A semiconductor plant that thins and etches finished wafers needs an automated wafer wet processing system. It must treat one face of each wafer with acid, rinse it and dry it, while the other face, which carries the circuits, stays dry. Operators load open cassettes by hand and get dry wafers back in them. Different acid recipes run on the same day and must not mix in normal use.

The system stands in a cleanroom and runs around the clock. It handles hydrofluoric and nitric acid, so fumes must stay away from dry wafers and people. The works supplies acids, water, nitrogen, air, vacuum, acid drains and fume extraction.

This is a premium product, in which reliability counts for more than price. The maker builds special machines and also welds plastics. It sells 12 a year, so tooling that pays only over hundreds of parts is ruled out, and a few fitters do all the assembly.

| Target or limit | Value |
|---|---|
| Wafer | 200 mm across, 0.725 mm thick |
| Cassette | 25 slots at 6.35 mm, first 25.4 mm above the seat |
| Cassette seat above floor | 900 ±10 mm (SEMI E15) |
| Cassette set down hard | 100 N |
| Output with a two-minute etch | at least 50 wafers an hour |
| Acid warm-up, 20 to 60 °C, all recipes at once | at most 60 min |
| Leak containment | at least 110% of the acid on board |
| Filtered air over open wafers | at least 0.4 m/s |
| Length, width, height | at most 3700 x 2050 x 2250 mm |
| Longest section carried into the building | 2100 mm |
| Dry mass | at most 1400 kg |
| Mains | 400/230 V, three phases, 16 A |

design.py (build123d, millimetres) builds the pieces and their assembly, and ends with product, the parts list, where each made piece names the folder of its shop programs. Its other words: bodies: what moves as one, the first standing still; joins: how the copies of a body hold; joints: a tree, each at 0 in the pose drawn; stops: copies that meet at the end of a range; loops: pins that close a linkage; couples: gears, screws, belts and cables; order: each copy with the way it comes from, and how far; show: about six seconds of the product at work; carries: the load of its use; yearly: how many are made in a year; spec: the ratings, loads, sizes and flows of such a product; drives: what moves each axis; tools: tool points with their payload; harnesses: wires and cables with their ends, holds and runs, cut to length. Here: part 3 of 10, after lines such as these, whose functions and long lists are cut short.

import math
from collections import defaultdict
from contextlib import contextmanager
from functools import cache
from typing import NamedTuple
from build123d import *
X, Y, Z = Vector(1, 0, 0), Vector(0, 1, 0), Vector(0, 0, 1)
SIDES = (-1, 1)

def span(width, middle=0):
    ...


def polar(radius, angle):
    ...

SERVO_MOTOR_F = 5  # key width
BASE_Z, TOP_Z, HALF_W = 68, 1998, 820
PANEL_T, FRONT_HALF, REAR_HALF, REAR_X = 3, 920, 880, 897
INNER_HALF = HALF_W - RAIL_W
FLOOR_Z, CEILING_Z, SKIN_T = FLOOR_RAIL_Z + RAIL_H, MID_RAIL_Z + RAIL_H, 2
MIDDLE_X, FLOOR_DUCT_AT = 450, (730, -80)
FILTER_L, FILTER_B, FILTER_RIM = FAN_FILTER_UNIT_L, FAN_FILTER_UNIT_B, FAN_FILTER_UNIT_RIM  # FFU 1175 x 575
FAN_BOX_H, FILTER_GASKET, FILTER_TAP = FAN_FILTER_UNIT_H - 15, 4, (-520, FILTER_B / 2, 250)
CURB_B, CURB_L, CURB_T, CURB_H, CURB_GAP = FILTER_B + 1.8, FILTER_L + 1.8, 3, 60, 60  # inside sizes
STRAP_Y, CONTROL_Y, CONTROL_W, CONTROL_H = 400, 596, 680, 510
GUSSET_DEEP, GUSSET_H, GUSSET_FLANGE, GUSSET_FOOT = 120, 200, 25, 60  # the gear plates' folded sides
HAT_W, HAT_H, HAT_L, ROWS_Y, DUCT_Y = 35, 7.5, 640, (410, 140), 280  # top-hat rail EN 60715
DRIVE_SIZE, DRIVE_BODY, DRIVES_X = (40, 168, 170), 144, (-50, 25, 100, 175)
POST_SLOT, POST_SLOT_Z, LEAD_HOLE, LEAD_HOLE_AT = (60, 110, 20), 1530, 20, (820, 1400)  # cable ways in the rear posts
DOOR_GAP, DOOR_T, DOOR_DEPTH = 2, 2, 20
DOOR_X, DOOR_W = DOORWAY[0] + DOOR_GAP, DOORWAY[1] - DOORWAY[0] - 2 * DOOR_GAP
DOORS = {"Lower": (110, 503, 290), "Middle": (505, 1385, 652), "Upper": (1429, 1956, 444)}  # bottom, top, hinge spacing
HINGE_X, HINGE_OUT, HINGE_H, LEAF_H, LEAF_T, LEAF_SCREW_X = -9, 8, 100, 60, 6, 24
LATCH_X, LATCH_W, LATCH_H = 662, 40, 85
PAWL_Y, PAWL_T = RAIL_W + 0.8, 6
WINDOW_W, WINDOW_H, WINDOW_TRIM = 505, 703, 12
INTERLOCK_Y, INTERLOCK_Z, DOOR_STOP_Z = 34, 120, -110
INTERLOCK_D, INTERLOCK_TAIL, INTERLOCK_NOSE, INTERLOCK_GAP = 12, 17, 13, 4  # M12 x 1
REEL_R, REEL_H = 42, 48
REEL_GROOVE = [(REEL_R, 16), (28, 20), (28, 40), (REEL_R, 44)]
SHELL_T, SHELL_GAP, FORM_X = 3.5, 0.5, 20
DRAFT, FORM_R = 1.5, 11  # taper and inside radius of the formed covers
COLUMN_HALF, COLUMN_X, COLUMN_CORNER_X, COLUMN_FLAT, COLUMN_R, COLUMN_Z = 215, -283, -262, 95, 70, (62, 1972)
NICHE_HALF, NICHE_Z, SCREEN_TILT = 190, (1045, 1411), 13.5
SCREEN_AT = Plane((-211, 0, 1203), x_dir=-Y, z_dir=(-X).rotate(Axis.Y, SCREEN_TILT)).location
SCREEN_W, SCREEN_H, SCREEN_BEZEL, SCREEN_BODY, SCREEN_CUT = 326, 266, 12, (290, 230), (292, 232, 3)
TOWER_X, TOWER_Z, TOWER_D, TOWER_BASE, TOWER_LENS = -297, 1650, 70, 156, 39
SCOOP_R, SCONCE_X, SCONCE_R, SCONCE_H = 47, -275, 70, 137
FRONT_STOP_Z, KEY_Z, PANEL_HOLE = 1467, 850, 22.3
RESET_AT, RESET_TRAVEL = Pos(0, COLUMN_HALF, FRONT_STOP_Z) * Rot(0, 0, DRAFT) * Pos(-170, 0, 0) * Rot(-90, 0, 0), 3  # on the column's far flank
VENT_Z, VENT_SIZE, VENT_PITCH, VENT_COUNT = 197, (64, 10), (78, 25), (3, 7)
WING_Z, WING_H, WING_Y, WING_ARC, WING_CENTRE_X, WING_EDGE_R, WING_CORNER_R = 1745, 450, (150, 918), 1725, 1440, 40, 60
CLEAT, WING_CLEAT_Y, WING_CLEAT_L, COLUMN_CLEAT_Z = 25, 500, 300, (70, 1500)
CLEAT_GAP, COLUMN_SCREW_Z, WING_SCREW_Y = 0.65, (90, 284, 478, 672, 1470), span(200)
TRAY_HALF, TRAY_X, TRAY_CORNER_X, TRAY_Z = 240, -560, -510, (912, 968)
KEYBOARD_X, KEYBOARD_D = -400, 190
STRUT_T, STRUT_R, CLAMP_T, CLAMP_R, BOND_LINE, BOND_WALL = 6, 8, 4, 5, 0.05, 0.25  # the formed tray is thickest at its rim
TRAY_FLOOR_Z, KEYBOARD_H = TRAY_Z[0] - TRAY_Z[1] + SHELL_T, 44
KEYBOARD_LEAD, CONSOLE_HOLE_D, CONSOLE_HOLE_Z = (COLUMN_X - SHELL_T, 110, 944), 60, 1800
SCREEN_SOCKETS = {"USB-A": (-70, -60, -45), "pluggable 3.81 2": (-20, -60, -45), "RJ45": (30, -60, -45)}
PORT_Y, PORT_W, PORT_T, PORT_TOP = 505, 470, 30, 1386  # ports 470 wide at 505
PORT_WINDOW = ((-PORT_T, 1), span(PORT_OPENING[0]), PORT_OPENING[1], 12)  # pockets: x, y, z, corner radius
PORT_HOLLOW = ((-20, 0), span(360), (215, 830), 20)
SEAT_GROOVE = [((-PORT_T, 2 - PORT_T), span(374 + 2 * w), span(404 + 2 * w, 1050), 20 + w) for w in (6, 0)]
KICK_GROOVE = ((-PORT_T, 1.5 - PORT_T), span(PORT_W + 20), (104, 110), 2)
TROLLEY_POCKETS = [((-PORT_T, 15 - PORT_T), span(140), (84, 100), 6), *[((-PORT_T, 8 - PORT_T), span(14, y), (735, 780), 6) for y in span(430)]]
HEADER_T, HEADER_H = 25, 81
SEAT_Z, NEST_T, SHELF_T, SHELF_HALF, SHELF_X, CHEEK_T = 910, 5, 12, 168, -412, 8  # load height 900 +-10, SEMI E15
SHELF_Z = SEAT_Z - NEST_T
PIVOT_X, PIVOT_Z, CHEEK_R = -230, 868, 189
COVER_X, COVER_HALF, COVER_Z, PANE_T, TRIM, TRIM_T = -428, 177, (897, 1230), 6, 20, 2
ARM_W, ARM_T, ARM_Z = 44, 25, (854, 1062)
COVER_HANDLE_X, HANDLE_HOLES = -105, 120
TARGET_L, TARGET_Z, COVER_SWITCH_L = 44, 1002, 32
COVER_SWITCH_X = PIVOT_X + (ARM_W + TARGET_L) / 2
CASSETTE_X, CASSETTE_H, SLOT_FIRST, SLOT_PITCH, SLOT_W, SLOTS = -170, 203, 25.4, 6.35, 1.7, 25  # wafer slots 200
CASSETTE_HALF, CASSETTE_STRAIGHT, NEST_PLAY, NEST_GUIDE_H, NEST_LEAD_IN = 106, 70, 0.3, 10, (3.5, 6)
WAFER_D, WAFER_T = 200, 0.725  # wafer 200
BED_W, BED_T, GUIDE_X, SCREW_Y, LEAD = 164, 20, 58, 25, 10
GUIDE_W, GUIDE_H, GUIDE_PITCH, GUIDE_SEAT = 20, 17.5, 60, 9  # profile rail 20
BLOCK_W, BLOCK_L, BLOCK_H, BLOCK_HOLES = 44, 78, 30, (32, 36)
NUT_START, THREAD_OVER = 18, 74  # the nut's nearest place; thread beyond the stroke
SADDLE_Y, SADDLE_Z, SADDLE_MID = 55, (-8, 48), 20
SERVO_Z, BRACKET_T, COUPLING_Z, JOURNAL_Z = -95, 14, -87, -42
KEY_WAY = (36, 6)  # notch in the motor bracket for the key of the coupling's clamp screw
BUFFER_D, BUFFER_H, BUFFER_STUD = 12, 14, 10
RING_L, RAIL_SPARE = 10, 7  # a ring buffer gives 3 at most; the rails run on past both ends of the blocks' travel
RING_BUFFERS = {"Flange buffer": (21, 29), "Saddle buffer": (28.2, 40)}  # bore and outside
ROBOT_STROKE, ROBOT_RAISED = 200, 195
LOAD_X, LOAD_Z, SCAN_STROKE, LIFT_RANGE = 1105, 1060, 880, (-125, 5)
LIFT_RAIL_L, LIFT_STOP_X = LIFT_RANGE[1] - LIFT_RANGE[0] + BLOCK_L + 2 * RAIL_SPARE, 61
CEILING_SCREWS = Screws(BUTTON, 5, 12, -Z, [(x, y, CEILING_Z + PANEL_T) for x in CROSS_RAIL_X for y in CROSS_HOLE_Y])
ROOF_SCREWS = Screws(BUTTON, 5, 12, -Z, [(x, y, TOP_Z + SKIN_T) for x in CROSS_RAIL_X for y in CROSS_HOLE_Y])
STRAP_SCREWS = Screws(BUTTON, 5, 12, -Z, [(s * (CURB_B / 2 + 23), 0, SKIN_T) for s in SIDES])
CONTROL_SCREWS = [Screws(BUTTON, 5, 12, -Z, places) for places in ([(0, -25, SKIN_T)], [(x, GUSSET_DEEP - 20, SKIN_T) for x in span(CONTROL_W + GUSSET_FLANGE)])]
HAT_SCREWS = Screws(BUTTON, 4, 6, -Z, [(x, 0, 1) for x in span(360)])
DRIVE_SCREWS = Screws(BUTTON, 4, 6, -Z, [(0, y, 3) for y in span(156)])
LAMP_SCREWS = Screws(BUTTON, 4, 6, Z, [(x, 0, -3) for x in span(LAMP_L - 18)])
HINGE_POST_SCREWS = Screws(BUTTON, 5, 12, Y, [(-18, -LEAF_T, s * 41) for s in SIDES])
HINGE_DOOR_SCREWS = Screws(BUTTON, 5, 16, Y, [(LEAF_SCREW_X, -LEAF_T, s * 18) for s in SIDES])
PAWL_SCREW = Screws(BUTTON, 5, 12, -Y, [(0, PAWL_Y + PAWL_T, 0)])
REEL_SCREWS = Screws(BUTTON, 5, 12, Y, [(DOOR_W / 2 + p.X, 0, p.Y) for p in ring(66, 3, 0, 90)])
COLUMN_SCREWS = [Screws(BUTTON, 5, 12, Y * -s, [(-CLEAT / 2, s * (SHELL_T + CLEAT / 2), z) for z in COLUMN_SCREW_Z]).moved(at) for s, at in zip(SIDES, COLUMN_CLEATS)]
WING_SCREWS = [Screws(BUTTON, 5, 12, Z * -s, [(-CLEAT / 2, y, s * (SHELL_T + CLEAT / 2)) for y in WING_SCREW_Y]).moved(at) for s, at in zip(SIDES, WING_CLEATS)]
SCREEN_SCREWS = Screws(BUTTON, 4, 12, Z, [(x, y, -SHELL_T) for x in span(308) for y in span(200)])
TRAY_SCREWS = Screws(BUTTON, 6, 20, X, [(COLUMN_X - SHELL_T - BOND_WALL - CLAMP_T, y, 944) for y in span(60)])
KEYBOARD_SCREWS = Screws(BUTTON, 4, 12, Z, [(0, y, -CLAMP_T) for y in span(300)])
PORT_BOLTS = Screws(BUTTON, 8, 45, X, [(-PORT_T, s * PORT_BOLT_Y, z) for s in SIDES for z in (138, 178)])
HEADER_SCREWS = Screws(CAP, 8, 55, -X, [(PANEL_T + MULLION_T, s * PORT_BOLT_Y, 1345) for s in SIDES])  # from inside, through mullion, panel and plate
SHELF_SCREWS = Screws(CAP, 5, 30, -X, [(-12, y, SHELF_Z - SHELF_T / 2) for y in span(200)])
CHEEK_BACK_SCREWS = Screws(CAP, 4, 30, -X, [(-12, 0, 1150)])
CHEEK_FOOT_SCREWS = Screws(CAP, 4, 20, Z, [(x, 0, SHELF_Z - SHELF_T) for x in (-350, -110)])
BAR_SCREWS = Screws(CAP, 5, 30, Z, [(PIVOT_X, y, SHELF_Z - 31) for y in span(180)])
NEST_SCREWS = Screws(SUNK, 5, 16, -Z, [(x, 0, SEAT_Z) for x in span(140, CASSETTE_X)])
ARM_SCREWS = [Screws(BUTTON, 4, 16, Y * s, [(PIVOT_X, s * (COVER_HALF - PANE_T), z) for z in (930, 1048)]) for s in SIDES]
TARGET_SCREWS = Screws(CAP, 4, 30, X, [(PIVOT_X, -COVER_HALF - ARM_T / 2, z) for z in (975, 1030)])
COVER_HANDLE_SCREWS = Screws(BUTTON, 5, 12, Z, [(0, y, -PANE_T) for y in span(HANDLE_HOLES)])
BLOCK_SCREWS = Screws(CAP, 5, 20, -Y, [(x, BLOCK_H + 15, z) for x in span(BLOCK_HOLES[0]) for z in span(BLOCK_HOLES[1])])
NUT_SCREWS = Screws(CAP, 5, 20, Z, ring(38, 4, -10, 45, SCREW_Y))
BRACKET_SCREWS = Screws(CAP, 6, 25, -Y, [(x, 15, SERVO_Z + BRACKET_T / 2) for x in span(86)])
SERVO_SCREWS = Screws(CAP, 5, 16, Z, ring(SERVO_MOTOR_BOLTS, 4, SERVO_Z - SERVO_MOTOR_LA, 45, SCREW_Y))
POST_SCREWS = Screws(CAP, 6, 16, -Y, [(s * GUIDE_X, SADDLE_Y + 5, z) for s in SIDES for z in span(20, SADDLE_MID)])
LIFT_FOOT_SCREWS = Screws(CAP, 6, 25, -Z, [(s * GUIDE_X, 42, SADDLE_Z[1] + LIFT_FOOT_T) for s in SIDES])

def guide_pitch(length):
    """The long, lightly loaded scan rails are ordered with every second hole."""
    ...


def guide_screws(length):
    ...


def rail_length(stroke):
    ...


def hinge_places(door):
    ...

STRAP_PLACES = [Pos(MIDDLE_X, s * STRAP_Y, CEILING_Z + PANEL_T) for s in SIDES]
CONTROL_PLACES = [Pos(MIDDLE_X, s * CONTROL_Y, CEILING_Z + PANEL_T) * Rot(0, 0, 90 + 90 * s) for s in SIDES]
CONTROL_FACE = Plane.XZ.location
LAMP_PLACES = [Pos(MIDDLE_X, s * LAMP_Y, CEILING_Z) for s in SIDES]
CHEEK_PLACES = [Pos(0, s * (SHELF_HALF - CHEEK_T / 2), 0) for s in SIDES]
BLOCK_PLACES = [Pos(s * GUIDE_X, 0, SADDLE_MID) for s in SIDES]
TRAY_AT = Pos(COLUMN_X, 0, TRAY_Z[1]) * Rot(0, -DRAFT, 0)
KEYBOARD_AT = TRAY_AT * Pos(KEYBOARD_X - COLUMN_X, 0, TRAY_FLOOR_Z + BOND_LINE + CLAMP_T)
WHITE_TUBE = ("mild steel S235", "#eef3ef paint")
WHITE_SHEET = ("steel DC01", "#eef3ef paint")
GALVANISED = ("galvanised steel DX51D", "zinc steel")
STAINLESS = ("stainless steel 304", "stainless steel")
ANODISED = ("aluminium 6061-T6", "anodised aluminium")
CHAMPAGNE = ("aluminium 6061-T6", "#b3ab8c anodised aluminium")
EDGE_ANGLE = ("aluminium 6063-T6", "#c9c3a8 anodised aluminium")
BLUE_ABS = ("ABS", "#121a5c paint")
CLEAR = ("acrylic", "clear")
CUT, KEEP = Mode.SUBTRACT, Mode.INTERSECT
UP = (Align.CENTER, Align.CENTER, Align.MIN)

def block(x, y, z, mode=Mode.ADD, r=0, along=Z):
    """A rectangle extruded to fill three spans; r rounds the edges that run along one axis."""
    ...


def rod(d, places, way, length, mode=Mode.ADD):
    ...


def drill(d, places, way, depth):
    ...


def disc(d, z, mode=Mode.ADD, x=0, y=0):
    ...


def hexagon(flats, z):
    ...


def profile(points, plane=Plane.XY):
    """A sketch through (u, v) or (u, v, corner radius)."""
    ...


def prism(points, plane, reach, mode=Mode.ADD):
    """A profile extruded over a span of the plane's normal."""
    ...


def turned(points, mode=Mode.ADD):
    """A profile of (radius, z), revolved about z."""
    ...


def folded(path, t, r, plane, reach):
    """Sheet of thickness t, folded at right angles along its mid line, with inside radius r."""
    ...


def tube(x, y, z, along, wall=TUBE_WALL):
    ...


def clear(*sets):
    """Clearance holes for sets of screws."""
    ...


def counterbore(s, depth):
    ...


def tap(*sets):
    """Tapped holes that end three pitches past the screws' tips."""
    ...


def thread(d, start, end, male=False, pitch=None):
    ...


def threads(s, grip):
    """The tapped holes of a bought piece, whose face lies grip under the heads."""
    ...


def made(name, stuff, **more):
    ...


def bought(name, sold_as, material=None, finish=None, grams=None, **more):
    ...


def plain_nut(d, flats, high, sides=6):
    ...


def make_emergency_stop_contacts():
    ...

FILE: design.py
@bought("Floor duct", "self-adhesive cable trunking 40 x 20, 200 long", "PVC", "black plastic", 45)
def make_floor_duct():
    with BuildPart() as duct:
        tube(span(200), span(40), (0, 20), X, 1.5)
    return duct.part


@made("Ceiling", WHITE_SHEET)
def make_ceiling():
    own = Pos(-MIDDLE_X, 0, -CEILING_Z)
    with BuildPart() as ceiling:
        block(span(REAR_X - PANEL_T - 4), span(2 * INNER_HALF - 2), (0, PANEL_T))
        block(span(FILTER_B - 2 * FILTER_RIM), span(FILTER_L - 2 * FILTER_RIM), (0, PANEL_T), CUT, 3)
        clear(CEILING_SCREWS.moved(own))
        tap(STRAP_SCREWS.moved(*[own * at for at in STRAP_PLACES]), *[s.moved(own * at) for s in CONTROL_SCREWS for at in CONTROL_PLACES])
        tap(LAMP_SCREWS.moved(*[own * at for at in LAMP_PLACES]))
    return ceiling.part


@made("Roof", WHITE_SHEET)
def make_roof():
    with BuildPart() as roof:
        with BuildSketch():
            Rectangle(REAR_X - PANEL_T, 2 * HALF_W)
            with GridLocations(170, 24, 3, 30):  # air inlet
                SlotOverall(150, 10, mode=CUT)
        extrude(amount=SKIN_T)
        clear(ROOF_SCREWS.moved(Pos(-MIDDLE_X, 0, -TOP_Z)))
    return roof.part


def gear_plate(rails, drives):
    """Its face is y = 0, and looks to -y. Its sides are folded back into gussets, each with a foot."""
    m, corner, half = SKIN_T / 2, 3 * SKIN_T, (CONTROL_W - SKIN_T) / 2
    with BuildPart() as plate:
        folded([(-45, m), (m, m), (m, CONTROL_H - m), (-20, CONTROL_H - m)], SKIN_T, SKIN_T, Plane.YZ, span(CONTROL_W - 2 * GUSSET_FLANGE))
        folded([(-half, GUSSET_DEEP), (-half, m), (half, m), (half, GUSSET_DEEP)], SKIN_T, SKIN_T, Plane.XY, (corner, CONTROL_H - corner))
        prism([(GUSSET_FLANGE, CONTROL_H), (GUSSET_FLANGE, GUSSET_H), (GUSSET_DEEP, 40), (GUSSET_DEEP, CONTROL_H)], Plane.YZ, span(CONTROL_W), CUT)
        for s in SIDES:
            folded([(s * half, 30), (s * half, m), (s * (CONTROL_W / 2 + GUSSET_FLANGE), m)], SKIN_T, SKIN_T, Plane.XZ, (-GUSSET_DEEP, GUSSET_FOOT - GUSSET_DEEP))
        clear(*CONTROL_SCREWS)
        tap(HAT_SCREWS.moved(*[CONTROL_FACE * Pos(0, y, 0) for y in ROWS_Y[:rails]]))
        tap(*[DRIVE_SCREWS.moved(CONTROL_FACE * Pos(x, ROWS_Y[1], 0)) for x in drives])
    return plate.part


@made("Power plate", GALVANISED)
def make_power_plate():
    return gear_plate(1, DRIVES_X)


@made("Control plate", GALVANISED)
def make_control_plate():
    return gear_plate(2, ())


@made("Filter curb", WHITE_TUBE)
def make_filter_curb():
    """It centres the filter, and keeps the ceiling flat under the gasket. Its ends stand apart, to pass each other in the bender."""
    x, y = (CURB_B + CURB_T) / 2, (CURB_L + CURB_T) / 2
    with BuildPart() as curb:
        folded([(CURB_GAP / 2, -y), (x, -y), (x, y), (-x, y), (-x, -y), (-CURB_GAP / 2, -y)], CURB_T, CURB_T, Plane.XY, span(CURB_H))
    return curb.part


FAN_FILTER = "fan filter unit 1175 x 575, U15, 980 m3/h, external rotor motor 230 V 170 W"
bought("Air filter", FAN_FILTER, "aluminium frame, glass fibre paper", "white", 8120)
bought("Fan box", FAN_FILTER, "galvanised steel sheet", "zinc steel", 16820)
bought("Fan wheel", FAN_FILTER, "aluminium", "black paint", 4060)


@made("Filter gasket", ("foam", "black rubber"))
def make_filter_gasket():
    with BuildPart() as gasket:
        block(span(FILTER_B), span(FILTER_L), (0, 1.5 * FILTER_GASKET))  # the straps press it by a third
        block(span(FILTER_B - 2 * FILTER_RIM), span(FILTER_L - 2 * FILTER_RIM), (0, 2 * FILTER_GASKET), CUT, 3)
    return gasket.part


@made("Filter strap", STAINLESS)
def make_filter_strap():
    m = SKIN_T / 2
    half, top = CURB_B / 2 + CURB_T + 1 + m, FILTER_GASKET + FAN_BOX_H + m
    with BuildPart() as strap:
        folded([(-half - 30, m), (-half, m), (-half, top), (half, top), (half, m), (half + 30, m)], SKIN_T, SKIN_T, Plane.XZ, span(40))
        clear(STRAP_SCREWS)
    return strap.part


# ================================================================ Doors
def door_pan(door):
    high, m, corner = DOORS[door][1] - DOORS[door][0], DOOR_T / 2, 2 * DOOR_T
    folded([(m, DOOR_DEPTH), (m, m), (DOOR_W - m, m), (DOOR_W - m, DOOR_DEPTH)], DOOR_T, DOOR_T, Plane.XY, span(high - 2 * corner))
    folded([(DOOR_DEPTH, m - high / 2), (m, m - high / 2), (m, high / 2 - m), (DOOR_DEPTH, high / 2 - m)], DOOR_T, DOOR_T, Plane.YZ, (corner, DOOR_W - corner))
    clear(HINGE_DOOR_SCREWS.moved(*hinge_places(door)))
    drill(PANEL_HOLE, (LATCH_X, 0, 0), Y, DOOR_T)


@made("Lower door", WHITE_SHEET)
def make_lower_door():
    with BuildPart() as door:
        door_pan("Lower")
        clear(REEL_SCREWS)
    return door.part


@made("Plain lower door", WHITE_SHEET)
def make_plain_lower_door():
    """On the far side, with no reel"""
    with BuildPart() as door:
        door_pan("Lower")
    return door.part


@made("Middle door", WHITE_SHEET)
def make_middle_door():
    with BuildPart() as door:
        door_pan("Middle")
        block(span(WINDOW_W - WINDOW_TRIM, DOOR_W / 2), (0, DOOR_T), span(WINDOW_H - WINDOW_TRIM), CUT, 16, Y)
    return door.part


@made("Upper door", WHITE_SHEET)
def make_upper_door():
    with BuildPart() as door:
        door_pan("Upper")
    return door.part


def hinge_bar(door):
    """Welded inside the pan, it takes the hinges' screws"""
    with BuildPart() as bar:
        block(span(20, HINGE_X + LEAF_SCREW_X), (DOOR_T, DOOR_T + 6), span(DOORS[door][2] + LEAF_H))
        tap(HINGE_DOOR_SCREWS.moved(*hinge_places(door)))
    return bar.part


@made("Lower hinge bar", WHITE_TUBE)
def make_lower_hinge_bar():
    return hinge_bar("Lower")


@made("Middle hinge bar", WHITE_TUBE)
def make_middle_hinge_bar():
    return hinge_bar("Middle")


@made("Upper hinge bar", WHITE_TUBE)
def make_upper_hinge_bar():
    return hinge_bar("Upper")


@made("Door window", ("acrylic", "#ffb000 clear plastic"))
def make_door_window():
    with BuildPart() as pane:
        block(span(WINDOW_W + 24), (0, 5), span(WINDOW_H + 24), r=20, along=Y)
    return pane.part


@made("Window trim", ("rubber EPDM", "black rubber"))
def make_window_trim():
    with BuildPart() as trim:
        block(span(WINDOW_W), (-3, 0), span(WINDOW_H), r=22, along=Y)
        block(span(WINDOW_W - 2 * WINDOW_TRIM), (-3, 0), span(WINDOW_H - 2 * WINDOW_TRIM), CUT, 22 - WINDOW_TRIM, Y)
    return trim.part


HINGE = "leaf hinge 100 x 60, die-cast, 30 kg a pair"


@bought("Hinge frame leaf", HINGE, "zinc", "black paint", 130)
def make_hinge_frame_leaf():
    with BuildPart() as leaf:
        block((-26, -10), (-LEAF_T, 0), span(HINGE_H))
        for s in SIDES:
            knuckle = (s * (LEAF_H / 2 + 0.1), s * HINGE_H / 2)
            block((-10, 0), (-LEAF_T, 0), knuckle)
            disc(15, knuckle, y=-HINGE_OUT)
        disc(6, span(HINGE_H), y=-HINGE_OUT)
        clear(HINGE_POST_SCREWS)
    return leaf.part


@bought("Hinge door leaf", HINGE, "zinc", "black paint", 120)
def make_hinge_door_leaf():
    with BuildPart() as leaf:
        block((0, 34), (-LEAF_T, 0), span(LEAF_H), r=3, along=Y)
        block((0, -HINGE_X), (-1, 0), span(LEAF_H), CUT)
        disc(15, span(LEAF_H), y=-HINGE_OUT)
        disc(6.1, span(LEAF_H), CUT, y=-HINGE_OUT)
        clear(HINGE_DOOR_SCREWS)
    return leaf.part


LATCH = "quarter-turn paddle latch 40 x 85 with detent, grip 50"


@bought("Latch body", LATCH, "PA6-GF30", "black plastic", 35, threads=[thread(22, (0, 0.5, 0), (0, 14, 0), True)])
def make_latch_body():
    with BuildPart() as body:
        block(span(LATCH_W), (-3, 0), span(LATCH_H), r=7, along=Y)
        rod(22, (0, 0, 0), Y, 14)
        drill(10.1, (0, -3, 0), Y, 17)
    return body.part


@bought("Latch paddle", LATCH, "zinc", "black paint", 70, threads=threads(PAWL_SCREW, 0.2))
def make_latch_paddle():
    with BuildPart() as paddle:
        block(span(LATCH_W - 12), (-7, -3.1), span(LATCH_H - 14), r=5, along=Y)
        rod(10, (0, -4, 0), Y, PAWL_Y + 4)
        rod(14, (0, 14.1, 0), Y, 2)
        block(span(7), (PAWL_Y, PAWL_Y + PAWL_T - 0.2), span(7))
        tap(PAWL_SCREW)
    return paddle.part


@bought("Panel nut", "panel nut M22 x 1.5", "PA6", "grey plastic", 4, threads=[thread(22, (0, 0, 0), (0, 0, 6))])
def make_panel_nut():
    return plain_nut(22, 27, 6, 8)


@made("Pawl", STAINLESS)
def make_pawl():
    with BuildPart() as pawl:
        block((-11, 60), (0, PAWL_T), span(22), r=6, along=Y)
        block(span(7.3), (0, PAWL_T), span(7.3), CUT)
    return pawl.part


@made("Door stop", WHITE_TUBE)
def make_door_stop():
    with BuildPart() as stop:
        block((-10, 0), (0, 6), span(120))
    return stop.part


@bought("Door interlock", "coded magnetic safety switch M12 x 1, 24 V, 2 NC, 8 mm, with lead and lock nut", "PA6-GF30", "red plastic", 25,
        threads=[thread(INTERLOCK_D, (0, 0, -INTERLOCK_TAIL), (0, 0, 0), True)])
def make_door_interlock():
    with BuildPart() as switch:
        disc(INTERLOCK_D, (-INTERLOCK_TAIL, INTERLOCK_NOSE))
        hexagon(17, (0, 4))
    return switch.part


@bought("Door magnet", "coded magnet for safety switch, self-adhesive", "PA6-GF30", "red plastic", 30)
def make_door_magnet():
    face = -INTERLOCK_NOSE - INTERLOCK_GAP
    with BuildPart() as magnet:
        block((face - 25, face), (DOOR_T, DOOR_T + 4), span(50), r=2, along=Y)
        block((face - 13, face), (DOOR_T, INTERLOCK_Y + 10), span(26), r=2, along=Y)
    return magnet.part


@made("Pendant reel", ("acetal (POM)", "black plastic"))
def make_pendant_reel():
    """The teach pendant's cord hangs on it, inside the lower door"""
    with BuildPart() as reel:
        turned([(0, 0), (REEL_R, 0), *REEL_GROOVE, (REEL_R, REEL_H), (0, REEL_H)])
        tap(REEL_SCREWS.moved(Rot(90, 0, 0) * Pos(-DOOR_W / 2, -DOOR_T, 0)))
    return reel.part


# ================================================================ Console
def inset_by(corners, inset):
    """A convex, anticlockwise outline of (u, v, corner radius), moved inward."""
    points = [Vector(u, v) for u, v, _ in corners]
    normals = [Z.cross((b - a).normalized()) for a, b in zip(points, points[1:] + points[:1])]
    moved = [p + (m + n) * (inset / (1 + m.dot(n))) for p, m, n in zip(points, normals[-1:] + normals, normals)]
    return [(p.X, p.Y, r and r - inset) for p, (_, _, r) in zip(moved, corners)]


def drafted(half, x):
    """A cover's half width at x, from its half width on the front panel."""
    return half + x * math.tan(math.radians(DRAFT))


def both_sides(side):
    return side + [(u, -v, r) for u, v, r in side[::-1]]


def column_section(inset):
    wall = [(x, drafted(COLUMN_HALF, x), r) for x, r in ((FORM_X, 0), (COLUMN_CORNER_X, COLUMN_R))]
    return inset_by(both_sides([*wall, (COLUMN_X, COLUMN_FLAT, 500)]), inset)


def column_body(inset):
    """The column's outer form, or that form less a wall; it runs on past the lines where it is trimmed."""
    with BuildPart() as body:
        prism(column_section(inset), Plane.XY, (0, TOP_Z))
        split(bisect_by=Plane((0, 0, COLUMN_Z[1] - inset), z_dir=Z.rotate(Axis.Y, -DRAFT)), keep=Keep.BOTTOM)
        split(bisect_by=Plane((0, 0, COLUMN_Z[0] / 2), z_dir=Z.rotate(Axis.Y, DRAFT)), keep=Keep.TOP)
        fillet(body.faces().sort_by(Axis.Z)[-1].edges().sort_by(Axis.X)[:-1], 30 - inset)
    return body.part


def blend(form, feature, mode, r):
    """Adds or cuts a feature, and rounds the edges where it meets the form."""
    skin = form.part.shell()
    add(feature, mode=mode)
    fillet([edge for edge in form.edges() if max(shape.distance_to(edge.center()) for shape in (skin, feature)) < 0.01], r)


def column_form(inset):
    """With the niche for the screen, and the scoop and sconce for the light tower."""
    half, low, high = NICHE_HALF + inset, NICHE_Z[0] - inset, NICHE_Z[1] + inset
    with BuildPart() as niche:
        prism([(-half, low, 25 + inset), (half, low, 25 + inset), (half, high, 110 + inset), (-half, high, 110 + inset)], Plane.YZ, (-320, -100))
        draft(niche.faces().sort_by(Axis.X)[1:-1], Plane.YZ.offset(COLUMN_X), DRAFT)
        split(bisect_by=Plane(SCREEN_AT).offset(-inset), keep=Keep.TOP)
        fillet(niche.faces().filter_by(Plane(SCREEN_AT))[0].edges(), FORM_R + inset)
    with BuildPart() as scoop:
        disc(2 * (SCOOP_R + inset), (0, TOP_Z), x=TOWER_X)
    with BuildPart() as sconce:
        with BuildSketch(Plane((SCONCE_X, 0, TOWER_Z), x_dir=X, z_dir=-Y)) as side:
            Ellipse(SCONCE_R - inset, SCONCE_H - inset)
            with Locations((0, -inset)):
                Rectangle(SCONCE_R + 5, SCONCE_H + 5, align=(Align.MIN, Align.MAX), mode=KEEP)
            fillet(side.vertices().sort_by(Axis.X)[-1], FORM_R + SHELL_T - inset)
        revolve(axis=Axis((SCONCE_X, 0, 0), Z))
    body = column_body(inset)
    with BuildPart() as form:
        add(body)
        blend(form, scoop.part, CUT, FORM_R + SHELL_T - inset)
        add(body.split(Plane.XY.offset(TOWER_Z - 30), Keep.BOTTOM))
        blend(form, sconce.part, Mode.ADD, FORM_R + inset)
        blend(form, niche.part, CUT, FORM_R - 1 - inset)
    return form.part


@made("Column", BLUE_ABS)
def make_column():
    with BuildPart() as column:
        add(column_form(0))
        add(column_form(SHELL_T), mode=CUT)
        block((-400, -SHELL_GAP), span(600), (COLUMN_Z[0], TOP_Z), KEEP)
        with BuildSketch(SCREEN_AT):
            RectangleRounded(*SCREEN_CUT)
        extrude(amount=1.5 * SHELL_T, both=True, mode=CUT)
        with BuildSketch(Plane((COLUMN_X, 0, VENT_Z), x_dir=Y, z_dir=X)):
            with GridLocations(*VENT_PITCH, *VENT_COUNT):
                SlotOverall(*VENT_SIZE)
        extrude(amount=15, mode=CUT)
        drill(PANEL_HOLE, [(COLUMN_X, 0, z) for z in (KEY_Z, FRONT_STOP_Z)], X, SHELL_T)
        drill(PANEL_HOLE, (TOWER_X, 0, TOWER_Z), -Z, SHELL_T)
        drill(LEAD_HOLE, KEYBOARD_LEAD, X, 20)
        drill(PANEL_HOLE, (RESET_AT * Pos(0, 0, 1)).position, -Plane(RESET_AT).z_dir, SHELL_T + 2)
        clear(*COLUMN_SCREWS, TRAY_SCREWS, SCREEN_SCREWS.moved(SCREEN_AT))
    return column.part

def wing_form(inset):
    half, end = drafted(WING_H / 2, FORM_X), drafted(WING_Y[1], FORM_X)
    with BuildPart() as form:
        prism(inset_by(both_sides([(0, half, WING_CORNER_R), (-end, half, WING_CORNER_R)]), inset), Plane.YZ, (-300, FORM_X))
        draft(form.faces().sort_by(Axis.X)[1:-1], Plane.YZ.offset(FORM_X), -DRAFT)
        disc(2 * (WING_ARC - inset), span(2 * WING_H), KEEP, x=WING_CENTRE_X)
        front = form.faces().filter_by(GeomType.CYLINDER).sort_by(SortBy.AREA)[-1]
        fillet(front.edges(), WING_EDGE_R - inset)
    return form.part


@made("Wing", BLUE_ABS)
def make_wing():
    """The near half of the fascia, about the front panel's middle; turned over, it is the far half."""
    with BuildPart() as wing:
        add(wing_form(0))
        add(wing_form(SHELL_T), mode=CUT)
        block((-400, -SHELL_GAP), (-1000, -WING_Y[0]), span(2 * WING_H), KEEP)
        prism(column_section(-SHELL_GAP), Plane.XY, span(2 * WING_H), CUT)
        clear(*WING_SCREWS)
    return wing.part


@made("Column cleat", WHITE_TUBE)
def make_column_cleat():
    with BuildPart() as cleat:
        tube((-CLEAT, 0), span(CLEAT), COLUMN_CLEAT_Z, Z)
        drill(5, [(-CLEAT / 2, -CLEAT / 2, z) for z in COLUMN_SCREW_Z], Y, CLEAT)
    return cleat.part


@made("Wing cleat", WHITE_TUBE)
def make_wing_cleat():
    with BuildPart() as cleat:
        tube((-CLEAT, 0), span(WING_CLEAT_L), span(CLEAT), Y)
        drill(5, [(-CLEAT / 2, y, -CLEAT / 2) for y in WING_SCREW_Y], Z, CLEAT)
    return cleat.part


@made("Tray strut", WHITE_TUBE)
def make_tray_strut():
    nose = COLUMN_X + SHELL_T + STRUT_T / 2
    with BuildPart() as strut:
        folded([(0, -55), (nose, -55), (nose, 55), (0, 55)], STRUT_T, STRUT_R, Plane.XY, span(70))
        drill(TRAY_SCREWS.d, [(nose - STRUT_T / 2, y, 0) for _, y, _ in TRAY_SCREWS.places], X, STRUT_T)  # tapped M6
    return strut.part


def tray_form(inset):
    """Its origin is the middle of its back rim; it slopes by its draft."""
    corner = TRAY_CORNER_X - COLUMN_X
    outline = [(0, -TRAY_HALF, 20), (0, TRAY_HALF, 20), (corner, TRAY_HALF, 70), (TRAY_X - COLUMN_X, 0, 700), (corner, -TRAY_HALF, 70)]
    with BuildPart() as form:
        prism(inset_by(outline, inset), Plane.XY, (TRAY_Z[0] - TRAY_Z[1] + inset, FORM_X))
        draft(form.faces().sort_by(Axis.Z)[1:-1], Plane.XY, -DRAFT)
        fillet(form.faces().sort_by(Axis.Z)[0].edges(), 2 * SHELL_T - inset)
    return form.part


@made("Keyboard tray", BLUE_ABS)
def make_keyboard_tray():
    own = TRAY_AT.inverse()
    with BuildPart() as tray:
        add(tray_form(0))
        add(tray_form(SHELL_T), mode=CUT)
        split(bisect_by=Plane.XY, keep=Keep.BOTTOM)
        drill(LEAD_HOLE, (own * Pos(KEYBOARD_LEAD)).position, X.rotate(Axis.Y, DRAFT), SHELL_T)
        clear(TRAY_SCREWS.moved(own))
        drill(10, KEYBOARD_SCREWS.moved(own * KEYBOARD_AT * Pos(0, 0, -BOND_LINE - SHELL_T)).places, Z, SHELL_T)  # for the heads of the keyboard's screws
    return tray.part


@made("Tray clamp", STAINLESS)
def make_tray_clamp():
    """An angle, bedded in adhesive on the uneven inside of the tray. It carries the keyboard, and a hand that leans on it, to the strut"""
    t, z, lean = CLAMP_T, TRAY_FLOOR_Z + BOND_LINE, math.tan(math.radians(DRAFT))
    x, (u, v) = z * lean - SHELL_T - BOND_WALL, polar(48, 90 - DRAFT)
    front, back = span(KEYBOARD_D - 20, KEYBOARD_X - COLUMN_X)
    own = TRAY_AT.inverse()
    with BuildPart() as angle:
        prism([(back, z), (x, z, CLAMP_R + t), (x + u, z + v), (x + u - t, z + v + t * lean), (x - t + t * lean, z + t, CLAMP_R), (back, z + t)], Plane.XZ, span(180))
        block((front, back), span(340), (z, z + t), r=15)
        clear(TRAY_SCREWS.moved(own), KEYBOARD_SCREWS.moved(own * KEYBOARD_AT))
    return angle.part


@bought("Keyboard", "sealed keyboard with touch pad 400 x 190, USB 5 V 0.5 W", "ABS", "black plastic", 1100, threads=threads(KEYBOARD_SCREWS, CLAMP_T))
def make_keyboard():
    with BuildPart() as keyboard:
        block(span(KEYBOARD_D), span(400), (0, KEYBOARD_H), r=25)
        with Locations((10, 45, KEYBOARD_H)), GridLocations(19, 19, 6, 14):
            Box(16, 16, 2, align=UP)
        block(span(70), span(70, -145), (KEYBOARD_H - 1, KEYBOARD_H), CUT, 4)
        tap(KEYBOARD_SCREWS)
    return keyboard.part


MONITOR = "touch panel 15 inch 4:3, cut-out 292 x 232, 24 V 24 W"


@bought("Monitor", MONITOR, "PC-ABS V0", "black plastic", 3200, threads=threads(SCREEN_SCREWS, SHELL_T))
def make_monitor():
    with BuildPart() as monitor:
        block(span(SCREEN_W), span(SCREEN_H), (0, SCREEN_BEZEL), r=8)
        block(span(SCREEN_BODY[0]), span(SCREEN_BODY[1]), (-45, 0))
        block(span(298), span(228), (SCREEN_BEZEL - 1.5, SCREEN_BEZEL), CUT)
        tap(SCREEN_SCREWS)
        for kind, at in SCREEN_SOCKETS.items():
            socket(kind, at, -Z)
    return monitor.part


@bought("Monitor glass", MONITOR, "glass", "#77745e plastic", 250)
def make_monitor_glass():
    with BuildPart() as glass:
        block(span(295), span(225), (SCREEN_BEZEL - 1.5, SCREEN_BEZEL - 0.3))
    return glass.part


STOP = "emergency stop button 22 mm, 40 mm head, twist release, 2 NC"
BARREL = [thread(22, (0, 0, -13), (0, 0, -0.5), True)]
bought("Stop button body", STOP, "PA6", "black plastic", 14, threads=BARREL)
bought("Stop button head", STOP, "PA6", "red plastic", 14)
bought("Stop button nut", STOP, "PA6", "grey plastic", 4, threads=[thread(22, (0, 0, -8), (0, 0, -2))])
bought("Stop button contacts", STOP, "PA6", "grey plastic", 28)

KEY_SWITCH = "key selector switch 22 mm, 2 positions with detents, with rose 70 mm"


def fixing_collar(panel):
    """A contact block's own nut, which draws the switch onto a panel."""
    turned([(11, -panel), (14, -panel), (14, -14), (11, -14)])
    disc(22, (-15, 0), CUT)


@bought("Key switch contacts", KEY_SWITCH, "PA6", "grey plastic", 32, threads=[thread(22, (0, 0, -13), (0, 0, -SHELL_T))])
def make_key_switch_contacts():
    blocks = make_emergency_stop_contacts()
    with BuildPart() as contacts:
        add(blocks)
        fixing_collar(SHELL_T)
    return contacts.part


RESET = "flush push button 22 mm, blue, spring return, 1 NO"
bought("Reset contacts", RESET, "PA6", "grey plastic", 32, threads=[thread(22, (0, 0, -13), (0, 0, -SHELL_T))])


@bought("Reset button", RESET, "PA6", "black plastic", 14, threads=BARREL)
def make_reset_button():
    with BuildPart() as button:
        turned([(0, -13), (11, -13), (11, 0), (14.5, 0), (14.5, 10, 1), (10.05, 10), (10.05, 1), (0, 1)])
    return button.part


@bought("Reset cap", RESET, "PA6", "blue plastic", 3)
def make_reset_cap():
    with BuildPart() as cap:
        turned([(0, 1 + RESET_TRAVEL), (10, 1 + RESET_TRAVEL), (10, 10, 1), (0, 10)])
    return cap.part


@bought("Key switch", KEY_SWITCH, "PA6", "black plastic", 40, threads=BARREL)
def make_key_switch():
    with BuildPart() as switch:
        turned([(0, -13), (11, -13), (11, 0), (35, 0), (33, 3), (15, 3), (14, 9), (8.05, 9), (8.05, -8.1), (0, -8.1)])
    return switch.part


@bought("Key", KEY_SWITCH, "nickel silver", "chrome", 10)
def make_key():
    with BuildPart() as key:
        disc(16, (-8, 11))  # the lock's plug
        rod(24, (0, -1, 22), Y, 2)
        drill(6, (0, -1, 27), Y, 2)
    return key.part


TOWER = "light tower 70 mm, 3 segments, direct mount M22, LED 24 V 3 W"


@bought("Tower base", TOWER, "PC", "white plastic", 220, threads=BARREL)
def make_tower_base():
    with BuildPart() as base:
        disc(TOWER_D, (0, TOWER_BASE))
        disc(22, (-13, 0))
        disc(5, (-13, 10), CUT)
    return base.part


@bought("Green lamp", TOWER, "PC", "#19d08c plastic", 60)
@bought("Amber lamp", TOWER, "PC", "#b86a08 plastic", 60)
@bought("Red lamp", TOWER, "PC", "#8c1408 plastic", 60)
def make_tower_lamp():
    with BuildPart() as lamp:
        disc(TOWER_D, (0, TOWER_LENS))
        chamfer(lamp.edges().filter_by(GeomType.CIRCLE), 0.8)
    return lamp.part


@bought("Tower cap", TOWER, "PC", "white plastic", 17)
def make_tower_cap():
    with BuildPart() as cap:
        turned([(0, 0), (TOWER_D / 2, 0), (TOWER_D / 2, 16, 6), (0, 16)])
    return cap.part


# ================================================================ Load port
@made("Port plate", CHAMPAGNE)
def make_port_plate():
    face = -PORT_T
    with BuildPart() as plate:
        block((face, 0), span(PORT_W), (BASE_Z, PORT_TOP))
        for (*spans, r), mode in zip(SEAT_GROOVE, (CUT, Mode.ADD)):
            block(*spans, mode, r, X)
        for *spans, r in (PORT_WINDOW, PORT_HOLLOW, KICK_GROOVE, *TROLLEY_POCKETS):
            block(*spans, CUT, r, X)
        drill(8, [(face / 2, y, PORT_TOP) for y in span(240)], -Z, 20)  # M8 for eye bolts
        clear(PORT_BOLTS, HEADER_SCREWS)
        counterbore(SHELF_SCREWS, 12)
        counterbore(CHEEK_BACK_SCREWS.moved(*CHEEK_PLACES), 12)
    return plate.part


@made("Port header", CHAMPAGNE)
def make_port_header():
    with BuildPart() as header:
        block((-PORT_T - HEADER_T, -PORT_T), span(PORT_W), (PORT_TOP - HEADER_H, PORT_TOP))
        tap(HEADER_SCREWS)
    return header.part


@made("Shelf", CHAMPAGNE)
def make_shelf():
    with BuildPart() as shelf:
        block((SHELF_X, -PORT_T), span(2 * SHELF_HALF), (SHELF_Z - SHELF_T, SHELF_Z))
        tap(SHELF_SCREWS, BAR_SCREWS, NEST_SCREWS._replace(length=NEST_T + SHELF_T))
        clear(CHEEK_FOOT_SCREWS.moved(*CHEEK_PLACES))
    return shelf.part


@made("Cheek", CHAMPAGNE)
def make_cheek():
    """Its nose is an arc about the cover's pivot."""
    toe, top = (PIVOT_X - math.sqrt(CHEEK_R ** 2 - (SHELF_Z - PIVOT_Z) ** 2), SHELF_Z), PIVOT_Z + CHEEK_R
    with BuildPart() as cheek:
        with BuildSketch(Plane.XZ) as outline:
            with BuildLine():
                Polyline(toe, (-PORT_T, SHELF_Z), (-PORT_T, 1210), (-PORT_T - 6, 1210), (-110, top), (PIVOT_X, top))
                RadiusArc(toe, (PIVOT_X, top), CHEEK_R)
            make_face()
            fillet(outline.vertices().sort_by_distance((-110, top, 0))[0], 6)
        extrude(amount=CHEEK_T / 2, both=True)
        tap(CHEEK_BACK_SCREWS, CHEEK_FOOT_SCREWS)
    return cheek.part


@made("Switch cheek", CHAMPAGNE, threads=[thread(12, (COVER_SWITCH_X, -CHEEK_T / 2, TARGET_Z), (COVER_SWITCH_X, CHEEK_T / 2, TARGET_Z))])
def make_switch_cheek():
    with BuildPart() as cheek:
        add(make_cheek())
        drill(12, (COVER_SWITCH_X, -CHEEK_T / 2, TARGET_Z), Y, CHEEK_T)  # M12 x 1, behind the cover's magnet
    return cheek.part


@bought("Cover switch", "coded magnetic safety switch M12 x 1, 24 V, 2 NC, side lead", "PA6-GF30", "red plastic", 25, threads=[thread(12, (0, 0, 0), (0, 0, CHEEK_T), True)])
def make_cover_switch():
    with BuildPart() as switch:
        disc(12, (0, COVER_SWITCH_L))
        hexagon(17, (CHEEK_T, CHEEK_T + 4))
    return switch.part


@made("Pivot bar", CHAMPAGNE)
def make_pivot_bar():
    with BuildPart() as bar:
        block(span(40, PIVOT_X), span(2 * SHELF_HALF), (PIVOT_Z - 12, SHELF_Z - SHELF_T))
        for s in SIDES:
            drill(10, (PIVOT_X, s * SHELF_HALF, PIVOT_Z), Y * -s, 26)
        counterbore(BAR_SCREWS, 20)
    return bar.part


@made("Cassette nest", ("acetal (POM)", "black plastic"))
def make_cassette_nest():
    """Two ribs set the cassette along x by its H-bar, and two guides along y by its straight walls."""
    face, (wide, high), top = CASSETTE_HALF + NEST_PLAY, NEST_LEAD_IN, NEST_GUIDE_H
    guide = [(face, 0), (face, top - high), (face + wide, top), (face + 12, top), (face + 12, 0)]
    with BuildPart() as nest:
        block(span(220), span(240), (-NEST_T, 0), r=10)
        for s in SIDES:
            block((s * 3.3, s * 18), span(120), (0, 6), r=3)  # the cassette's H-bar lies between these
            prism([(s * y, z) for y, z in guide], Plane.YZ, (0, CASSETTE_STRAIGHT))
        clear(NEST_SCREWS.moved(Pos(-CASSETTE_X, 0, -SEAT_Z)))
    return nest.part


@made("Cover side", CLEAR)
def make_cover_side():
    with BuildPart() as pane:
        block((COVER_X + PANE_T, -PORT_T), span(PANE_T), (COVER_Z[0], COVER_Z[1] - PANE_T))
        clear(ARM_SCREWS[1].moved(Pos(0, PANE_T / 2 - COVER_HALF, 0)))
    return pane.part


@made("Cover front", CLEAR)
def make_cover_front():
    with BuildPart() as pane:
        block((0, PANE_T), span(2 * COVER_HALF), (0, COVER_Z[1] - COVER_Z[0] - PANE_T))
    return pane.part


@made("Cover top", CLEAR)
def make_cover_top():
    with BuildPart() as pane:
        block((COVER_X, -PORT_T), span(2 * COVER_HALF), (-PANE_T, 0))
        clear(COVER_HANDLE_SCREWS.moved(Pos(COVER_HANDLE_X, 0, 0)))
    return pane.part


def edge_angle(length, mitres=1):
    """Its outside corner lies on z, its legs along +x and +y. Three mitred ends meet at each corner of the cover."""
    with BuildPart() as angle:
        prism([(0, 0), (TRIM, 0), (TRIM, TRIM_T), (TRIM_T, TRIM_T), (TRIM_T, TRIM), (0, TRIM)], Plane.XY, (0, length))
        for z, way in ((0, 1), (length, -1))[:mitres]:
            split(bisect_by=Plane((0, 0, z), z_dir=(-1, -1, way)))
    return angle.part


UPRIGHT_TRIM_L, SIDE_TRIM_L, FRONT_TRIM_L = COVER_Z[1] - COVER_Z[0] + TRIM_T, -PORT_T - COVER_X + TRIM_T, 2 * (COVER_HALF + TRIM_T)


@made("Upright trim", EDGE_ANGLE)
def make_upright_trim():
    return edge_angle(UPRIGHT_TRIM_L)


@made("Front trim", EDGE_ANGLE)
def make_front_trim():
    return edge_angle(FRONT_TRIM_L, 2)


@made("Side trim", EDGE_ANGLE)
def make_side_trim():
    return edge_angle(SIDE_TRIM_L)


@made("Cover arm", CHAMPAGNE)
def make_cover_arm():
    with BuildPart() as arm:
        block(span(ARM_W), span(ARM_T), [z - PIVOT_Z for z in ARM_Z], r=4, along=Y)
        drill(20, (0, -ARM_T / 2, 0), Y, ARM_T)
        drill(4, [(0, -ARM_T / 2, z - PIVOT_Z) for _, _, z in ARM_SCREWS[0].places], Y, ARM_T)
        counterbore(TARGET_SCREWS.moved(Pos(-PIVOT_X, COVER_HALF + ARM_T / 2, -PIVOT_Z)), ARM_W / 2)
    return arm.part


PIVOT = "torque hinge insert 20 x 25, knurled, 7 N m"  # the cover's weight asks 11.4 N m of the pair


@bought("Pivot housing", PIVOT, "stainless steel 304", "stainless steel", 45)
def make_pivot_housing():
    with BuildPart() as housing:
        disc(20.04, (0, ARM_T))
        disc(10.1, (0, ARM_T - 3), CUT)
        disc(14.1, (9.9, 14.1), CUT)
    return housing.part


@bought("Pivot shaft", PIVOT, "stainless steel 420", "stainless steel", 32)
def make_pivot_shaft():
    with BuildPart() as shaft:
        disc(10.04, (-30, ARM_T - 3.1))
        disc(14, (10, 14))
    return shaft.part


@bought("Cover magnet", "coded magnet for safety switch, heavy housing 88 x 44", "PA6-GF30", "black plastic", 110, threads=threads(TARGET_SCREWS, ARM_W / 2))
def make_cover_magnet():
    back, y = PIVOT_X + ARM_W / 2, -COVER_HALF - ARM_T / 2
    with BuildPart() as magnet:
        block((back, back + 44), span(22, y), (958, 1046), r=3, along=X)
        rod(20, (back + 44, y, 1002), X, 18)
        fillet(magnet.edges().group_by(Axis.X)[-1], 6)
        tap(TARGET_SCREWS)
    return magnet.part


@bought("Cover handle", "bow handle 120 x 38, bar 10, M5", "stainless steel 304", "chrome", 105, threads=threads(COVER_HANDLE_SCREWS, PANE_T))
def make_cover_handle():
    half = HANDLE_HOLES / 2
    with BuildPart() as handle:
        with BuildLine(Plane.YZ):
            FilletPolyline((-half, 0), (-half, 33), (half, 33), (half, 0), radius=12)
        with BuildSketch(Plane((0, -half, 0))):
            Circle(5)
        sweep()
        tap(COVER_HANDLE_SCREWS)
    return handle.part


@bought("Cassette", "open wafer cassette 200 mm, 25 slots", "PEI", "#c8841e plastic", 650, prop=True)
def make_cassette():
    tip, root, back, wrap = 93, WAFER_D / 2 + 1, CASSETTE_HALF, 55
    wall = [(tip, 0)]
    for k in range(SLOTS):
        z = SLOT_FIRST + k * SLOT_PITCH - SLOT_W / 2
        wall += [(tip, z), (root, z), (root, z + SLOT_W), (tip, z + 5)]
    wall += [(tip, CASSETTE_H), (back, CASSETTE_H), (back, 0)]
    with BuildPart() as cassette:
        prism(wall, Plane.YZ, (0, CASSETTE_STRAIGHT))
        revolve(profile(wall, Plane.YZ), Axis.Z, wrap)
        mirror(about=Plane.XZ)
        block(span(6), span(2 * root), (0, 12))  # H-bar
        block((-20, 70), span(2 * root), (CASSETTE_H - 5, CASSETTE_H))
    return cassette.part


@bought("Wafer", "silicon wafer 200 x 0.725, notched", "silicon", "#59606e plastic", 53, prop=True)
def make_wafer():
    with BuildPart() as wafer:
        disc(WAFER_D, (0, WAFER_T))
        prism([(WAFER_D / 2 - 1, 0), (WAFER_D / 2 + 1, -2), (WAFER_D / 2 + 1, 2)], Plane.XY, (0, WAFER_T), CUT)
    return wafer.part


# ================================================================ Ball screw axis: the robot's lift and the three scans
def guide_section(play):
    w, waist, h = GUIDE_W / 2 + play, 7.3 + play, GUIDE_H
    side = [(w, -play), (w, 0.45 * h), (waist, 0.58 * h), (waist, 0.68 * h), (w, 0.8 * h), (w, h + play)]
    return side + [(-x, y) for x, y in side[::-1]]


GUIDES = {"Robot": rail_length(ROBOT_STROKE), "Scan": rail_length(SCAN_STROKE), "Lift": LIFT_RAIL_L}
PROOFING = {"Robot": "", **dict.fromkeys(("Scan", "Lift"), ", black chrome and fluoropolymer coated, with wipers and lubricant reservoir")}
for use, length in GUIDES.items():
    sold_as = f"profile rail and carriage 20, standard, {length} long, holes at {guide_pitch(length)}, 17.8 kN{PROOFING[use]}"
    bought(f"{use} rail", sold_as, "bearing steel", "ground steel", round(2.21 * length))
    bought(f"{use} block", sold_as, "bearing steel", "ground steel", 300, threads=threads(BLOCK_SCREWS, 15))


@cache
def make_guide_rail(length):
    with BuildPart() as rail:
        prism(guide_section(0), Plane.XY, span(length))
        counterbore(guide_screws(length), GUIDE_H)
    return rail.part


@cache
def make_guide_block():
    with BuildPart() as carriage:
        block(span(BLOCK_W), (4.6, BLOCK_H), span(50.5))
        block(span(BLOCK_W - 1.5), (4.6, BLOCK_H - 1.5), span(BLOCK_L))  # end caps and wipers
        prism(guide_section(0.1), Plane.XY, span(BLOCK_L), CUT)
        tap(BLOCK_SCREWS)
    return carriage.part


STROKES = {"Robot": ROBOT_STROKE, "Scan": SCAN_STROKE}
for use, stroke in STROKES.items():
    length = stroke + THREAD_OVER
    sold_as = f"ball screw and nut 16 x 10, thread {length} long, 10.8 kN{PROOFING[use]}"
    bought(f"{use} ball screw", sold_as, "bearing steel", "bright steel", round(1.4 * length + 45),
           threads=[thread(16, (0, 0, 0), (0, 0, length), True, LEAD), thread(12, (0, 0, JOURNAL_Z), (0, 0, -30), True, 1)])
    bought(f"{use} ball nut", sold_as, "bearing steel", "grey steel", 230, threads=[thread(16, (0, 0, -10), (0, 0, 47), False, LEAD)])


@cache
def make_ball_screw(stroke):
    length = stroke + THREAD_OVER
    with BuildPart() as screw:
        turned([(0, JOURNAL_Z - 15), (5, JOURNAL_Z - 15), (5, JOURNAL_Z), (6, JOURNAL_Z), (6, 0), (8, 0), (8, length), (5.005, length), (5.005, length + 11), (0, length + 11)])  # far journal 10 m5
    return screw.part


@cache
def make_ball_nut():
    with BuildPart() as nut:
        disc(48, (-10, 0))
        block(span(48), span(40), (-10, 0), KEEP)
        disc(28, (0, 47))
        disc(16.2, (-10, 47), CUT)
        clear(NUT_SCREWS.moved(Pos(0, -SCREW_Y, 0)))
    return nut.part


FIXED_SUPPORT, FREE_SUPPORT = "fixed screw support BK12, block 60 x 43, axis 25 high, nickel plated, sealed", "free screw support BF12, block 60 x 43, axis 25 high, nickel plated, sealed"
bought("Fixed support", FIXED_SUPPORT, "steel C45", "bright steel", 361)
bought("Fixed bearing", FIXED_SUPPORT, "bearing steel", "ground steel", 39)
bought("Free support", FREE_SUPPORT, "steel C45", "bright steel", 258)
bought("Free bearing", FREE_SUPPORT, "bearing steel", "ground steel", 20)


@bought("Bearing nut", "square lock nut M12 x 1, 19 x 8, nickel plated, with locking screw", "steel C45", "bright steel", 15, threads=[thread(12, (0, 0, 0), (0, 0, 8), False, 1)])
def make_bearing_nut():
    with BuildPart() as nut:
        add(plain_nut(12, 19, 8, 4))
        disc(24, (0, 8), KEEP)
        drill(3, (12, 0, 4), -X, 2)  # the locking screw
    return nut.part


@bought("Coupling", "bellows coupling 10 N m, 40 x 44, clamp hubs, bores 14 with keyway and 10", "aluminium hubs, stainless steel bellows", "aluminium", 94)
def make_coupling():
    waves = [p for z in (14, 18.5, 23, 27.5) for p in ((20, z), (15, z), (15, z + 2.5), (20, z + 2.5))]
    with BuildPart() as coupling:
        turned([(7, 0), (20, 0), *waves, (20, 44), (5, 44), (5, 30), (12, 30), (12, 14), (7, 14)])
        for z in (0, 34):
            block(span(1), (-20, 0), (z, z + 10), CUT)
            drill(6.5, (8, -13, z + 5), X, 12)  # the clamp screw's seat
        block(span(SERVO_MOTOR_F), (0, 9.3), (0, 14), CUT)  # keyway, DIN 6885
    return coupling.part


SERVOS = {"Robot": ("AC servo motor 60 flange, 0.4 kW, 3000 rpm, batteryless absolute encoder, brake", 136, 1357, 203), "Scan": ("AC servo motor 60 flange, 0.2 kW, 3000 rpm, batteryless absolute encoder, IP67", 80, 783, 117)}
for use, (sold_as, _, case_grams, shaft_grams) in SERVOS.items():
    bought(f"{use} motor", sold_as, "aluminium and steel", "black paint", case_grams)
    bought(f"{use} motor shaft", sold_as, "steel C45", "steel", shaft_grams, threads=[thread(5, (0, 0, 30), (0, 0, 20))])


@made("Motor bracket", ANODISED)
def make_motor_bracket():
    own = Pos(0, 0, -SERVO_Z)
    side = [(31, -7), (31, 0, 3), (50, 0), (50, 15), (31, 15, 4), (31, 57, 3)]
    with BuildPart() as bracket:
        prism(side + [(-p[0], *p[1:]) for p in side[::-1]], Plane.XY, (0, BRACKET_T))
        disc(50, (0, BRACKET_T), CUT, y=SCREW_Y)
        block(span(KEY_WAY[0]), (SCREW_Y, 60), (BRACKET_T - KEY_WAY[1], BRACKET_T), CUT)
        tap(SERVO_SCREWS.moved(own)._replace(length=30))
        clear(BRACKET_SCREWS.moved(own))
    return bracket.part


@made("Saddle", ANODISED)
def make_saddle():
    """It bridges the two blocks and carries the ball nut, whose flange seats on z = 0."""
    with BuildPart() as saddle:
        block(span(2 * GUIDE_X + BLOCK_W), (BLOCK_H, SADDLE_Y), SADDLE_Z)
        block(span(56), (5, BLOCK_H), (0, 2 * SADDLE_MID))
        for z in ((SADDLE_Z[0], 0), (2 * SADDLE_MID, SADDLE_Z[1])):
            block(span(66), (0, 47), z, CUT, 4)
        disc(28, (0, 2 * SADDLE_MID), CUT, y=SCREW_Y)
        counterbore(BLOCK_SCREWS.moved(*BLOCK_PLACES), 10)
        tap(NUT_SCREWS, POST_SCREWS, LIFT_FOOT_SCREWS)
    return saddle.part


@bought("Buffer", "stop pin 12 x 14 with stud M6, polyurethane coated", "stainless steel 304", "#c87814 plastic", 14, threads=[thread(6, (0, 0, 0), (0, 0, -BUFFER_STUD), True)])
def make_buffer():
    with BuildPart() as buffer:
        disc(BUFFER_D, (0, BUFFER_H))
        disc(6, (-BUFFER_STUD, 0))
        with BuildSketch(Plane.XY.offset(BUFFER_H)):
            RegularPolygon(2, 6, major_radius=False)
        extrude(amount=-3, mode=CUT)
    return buffer.part


for name, (bore, outside) in RING_BUFFERS.items():
    bought(name, f"ring buffer for ball screws, {outside} x {bore:.0f} x {RING_L}, polyurethane 90 Shore A", "rubber PU", "#c87814 plastic", round((outside ** 2 - bore ** 2) / 100))


@cache
def make_ring_buffer(name):
    """It lies round the screw and meets a bearing's steel block, in the line of the thrust."""
    bore, outside = RING_BUFFERS[name]
    with BuildPart() as buffer:
        disc(outside, (0, RING_L))
        disc(bore, (0, RING_L), CUT)
    return buffer.part


def free_place(stroke):
    return Pos(0, 0, stroke + THREAD_OVER + 4)


def motor_recess(end):
    return span(68), (-9, 0), (end - 20, SERVO_Z + BRACKET_T + 8), 6
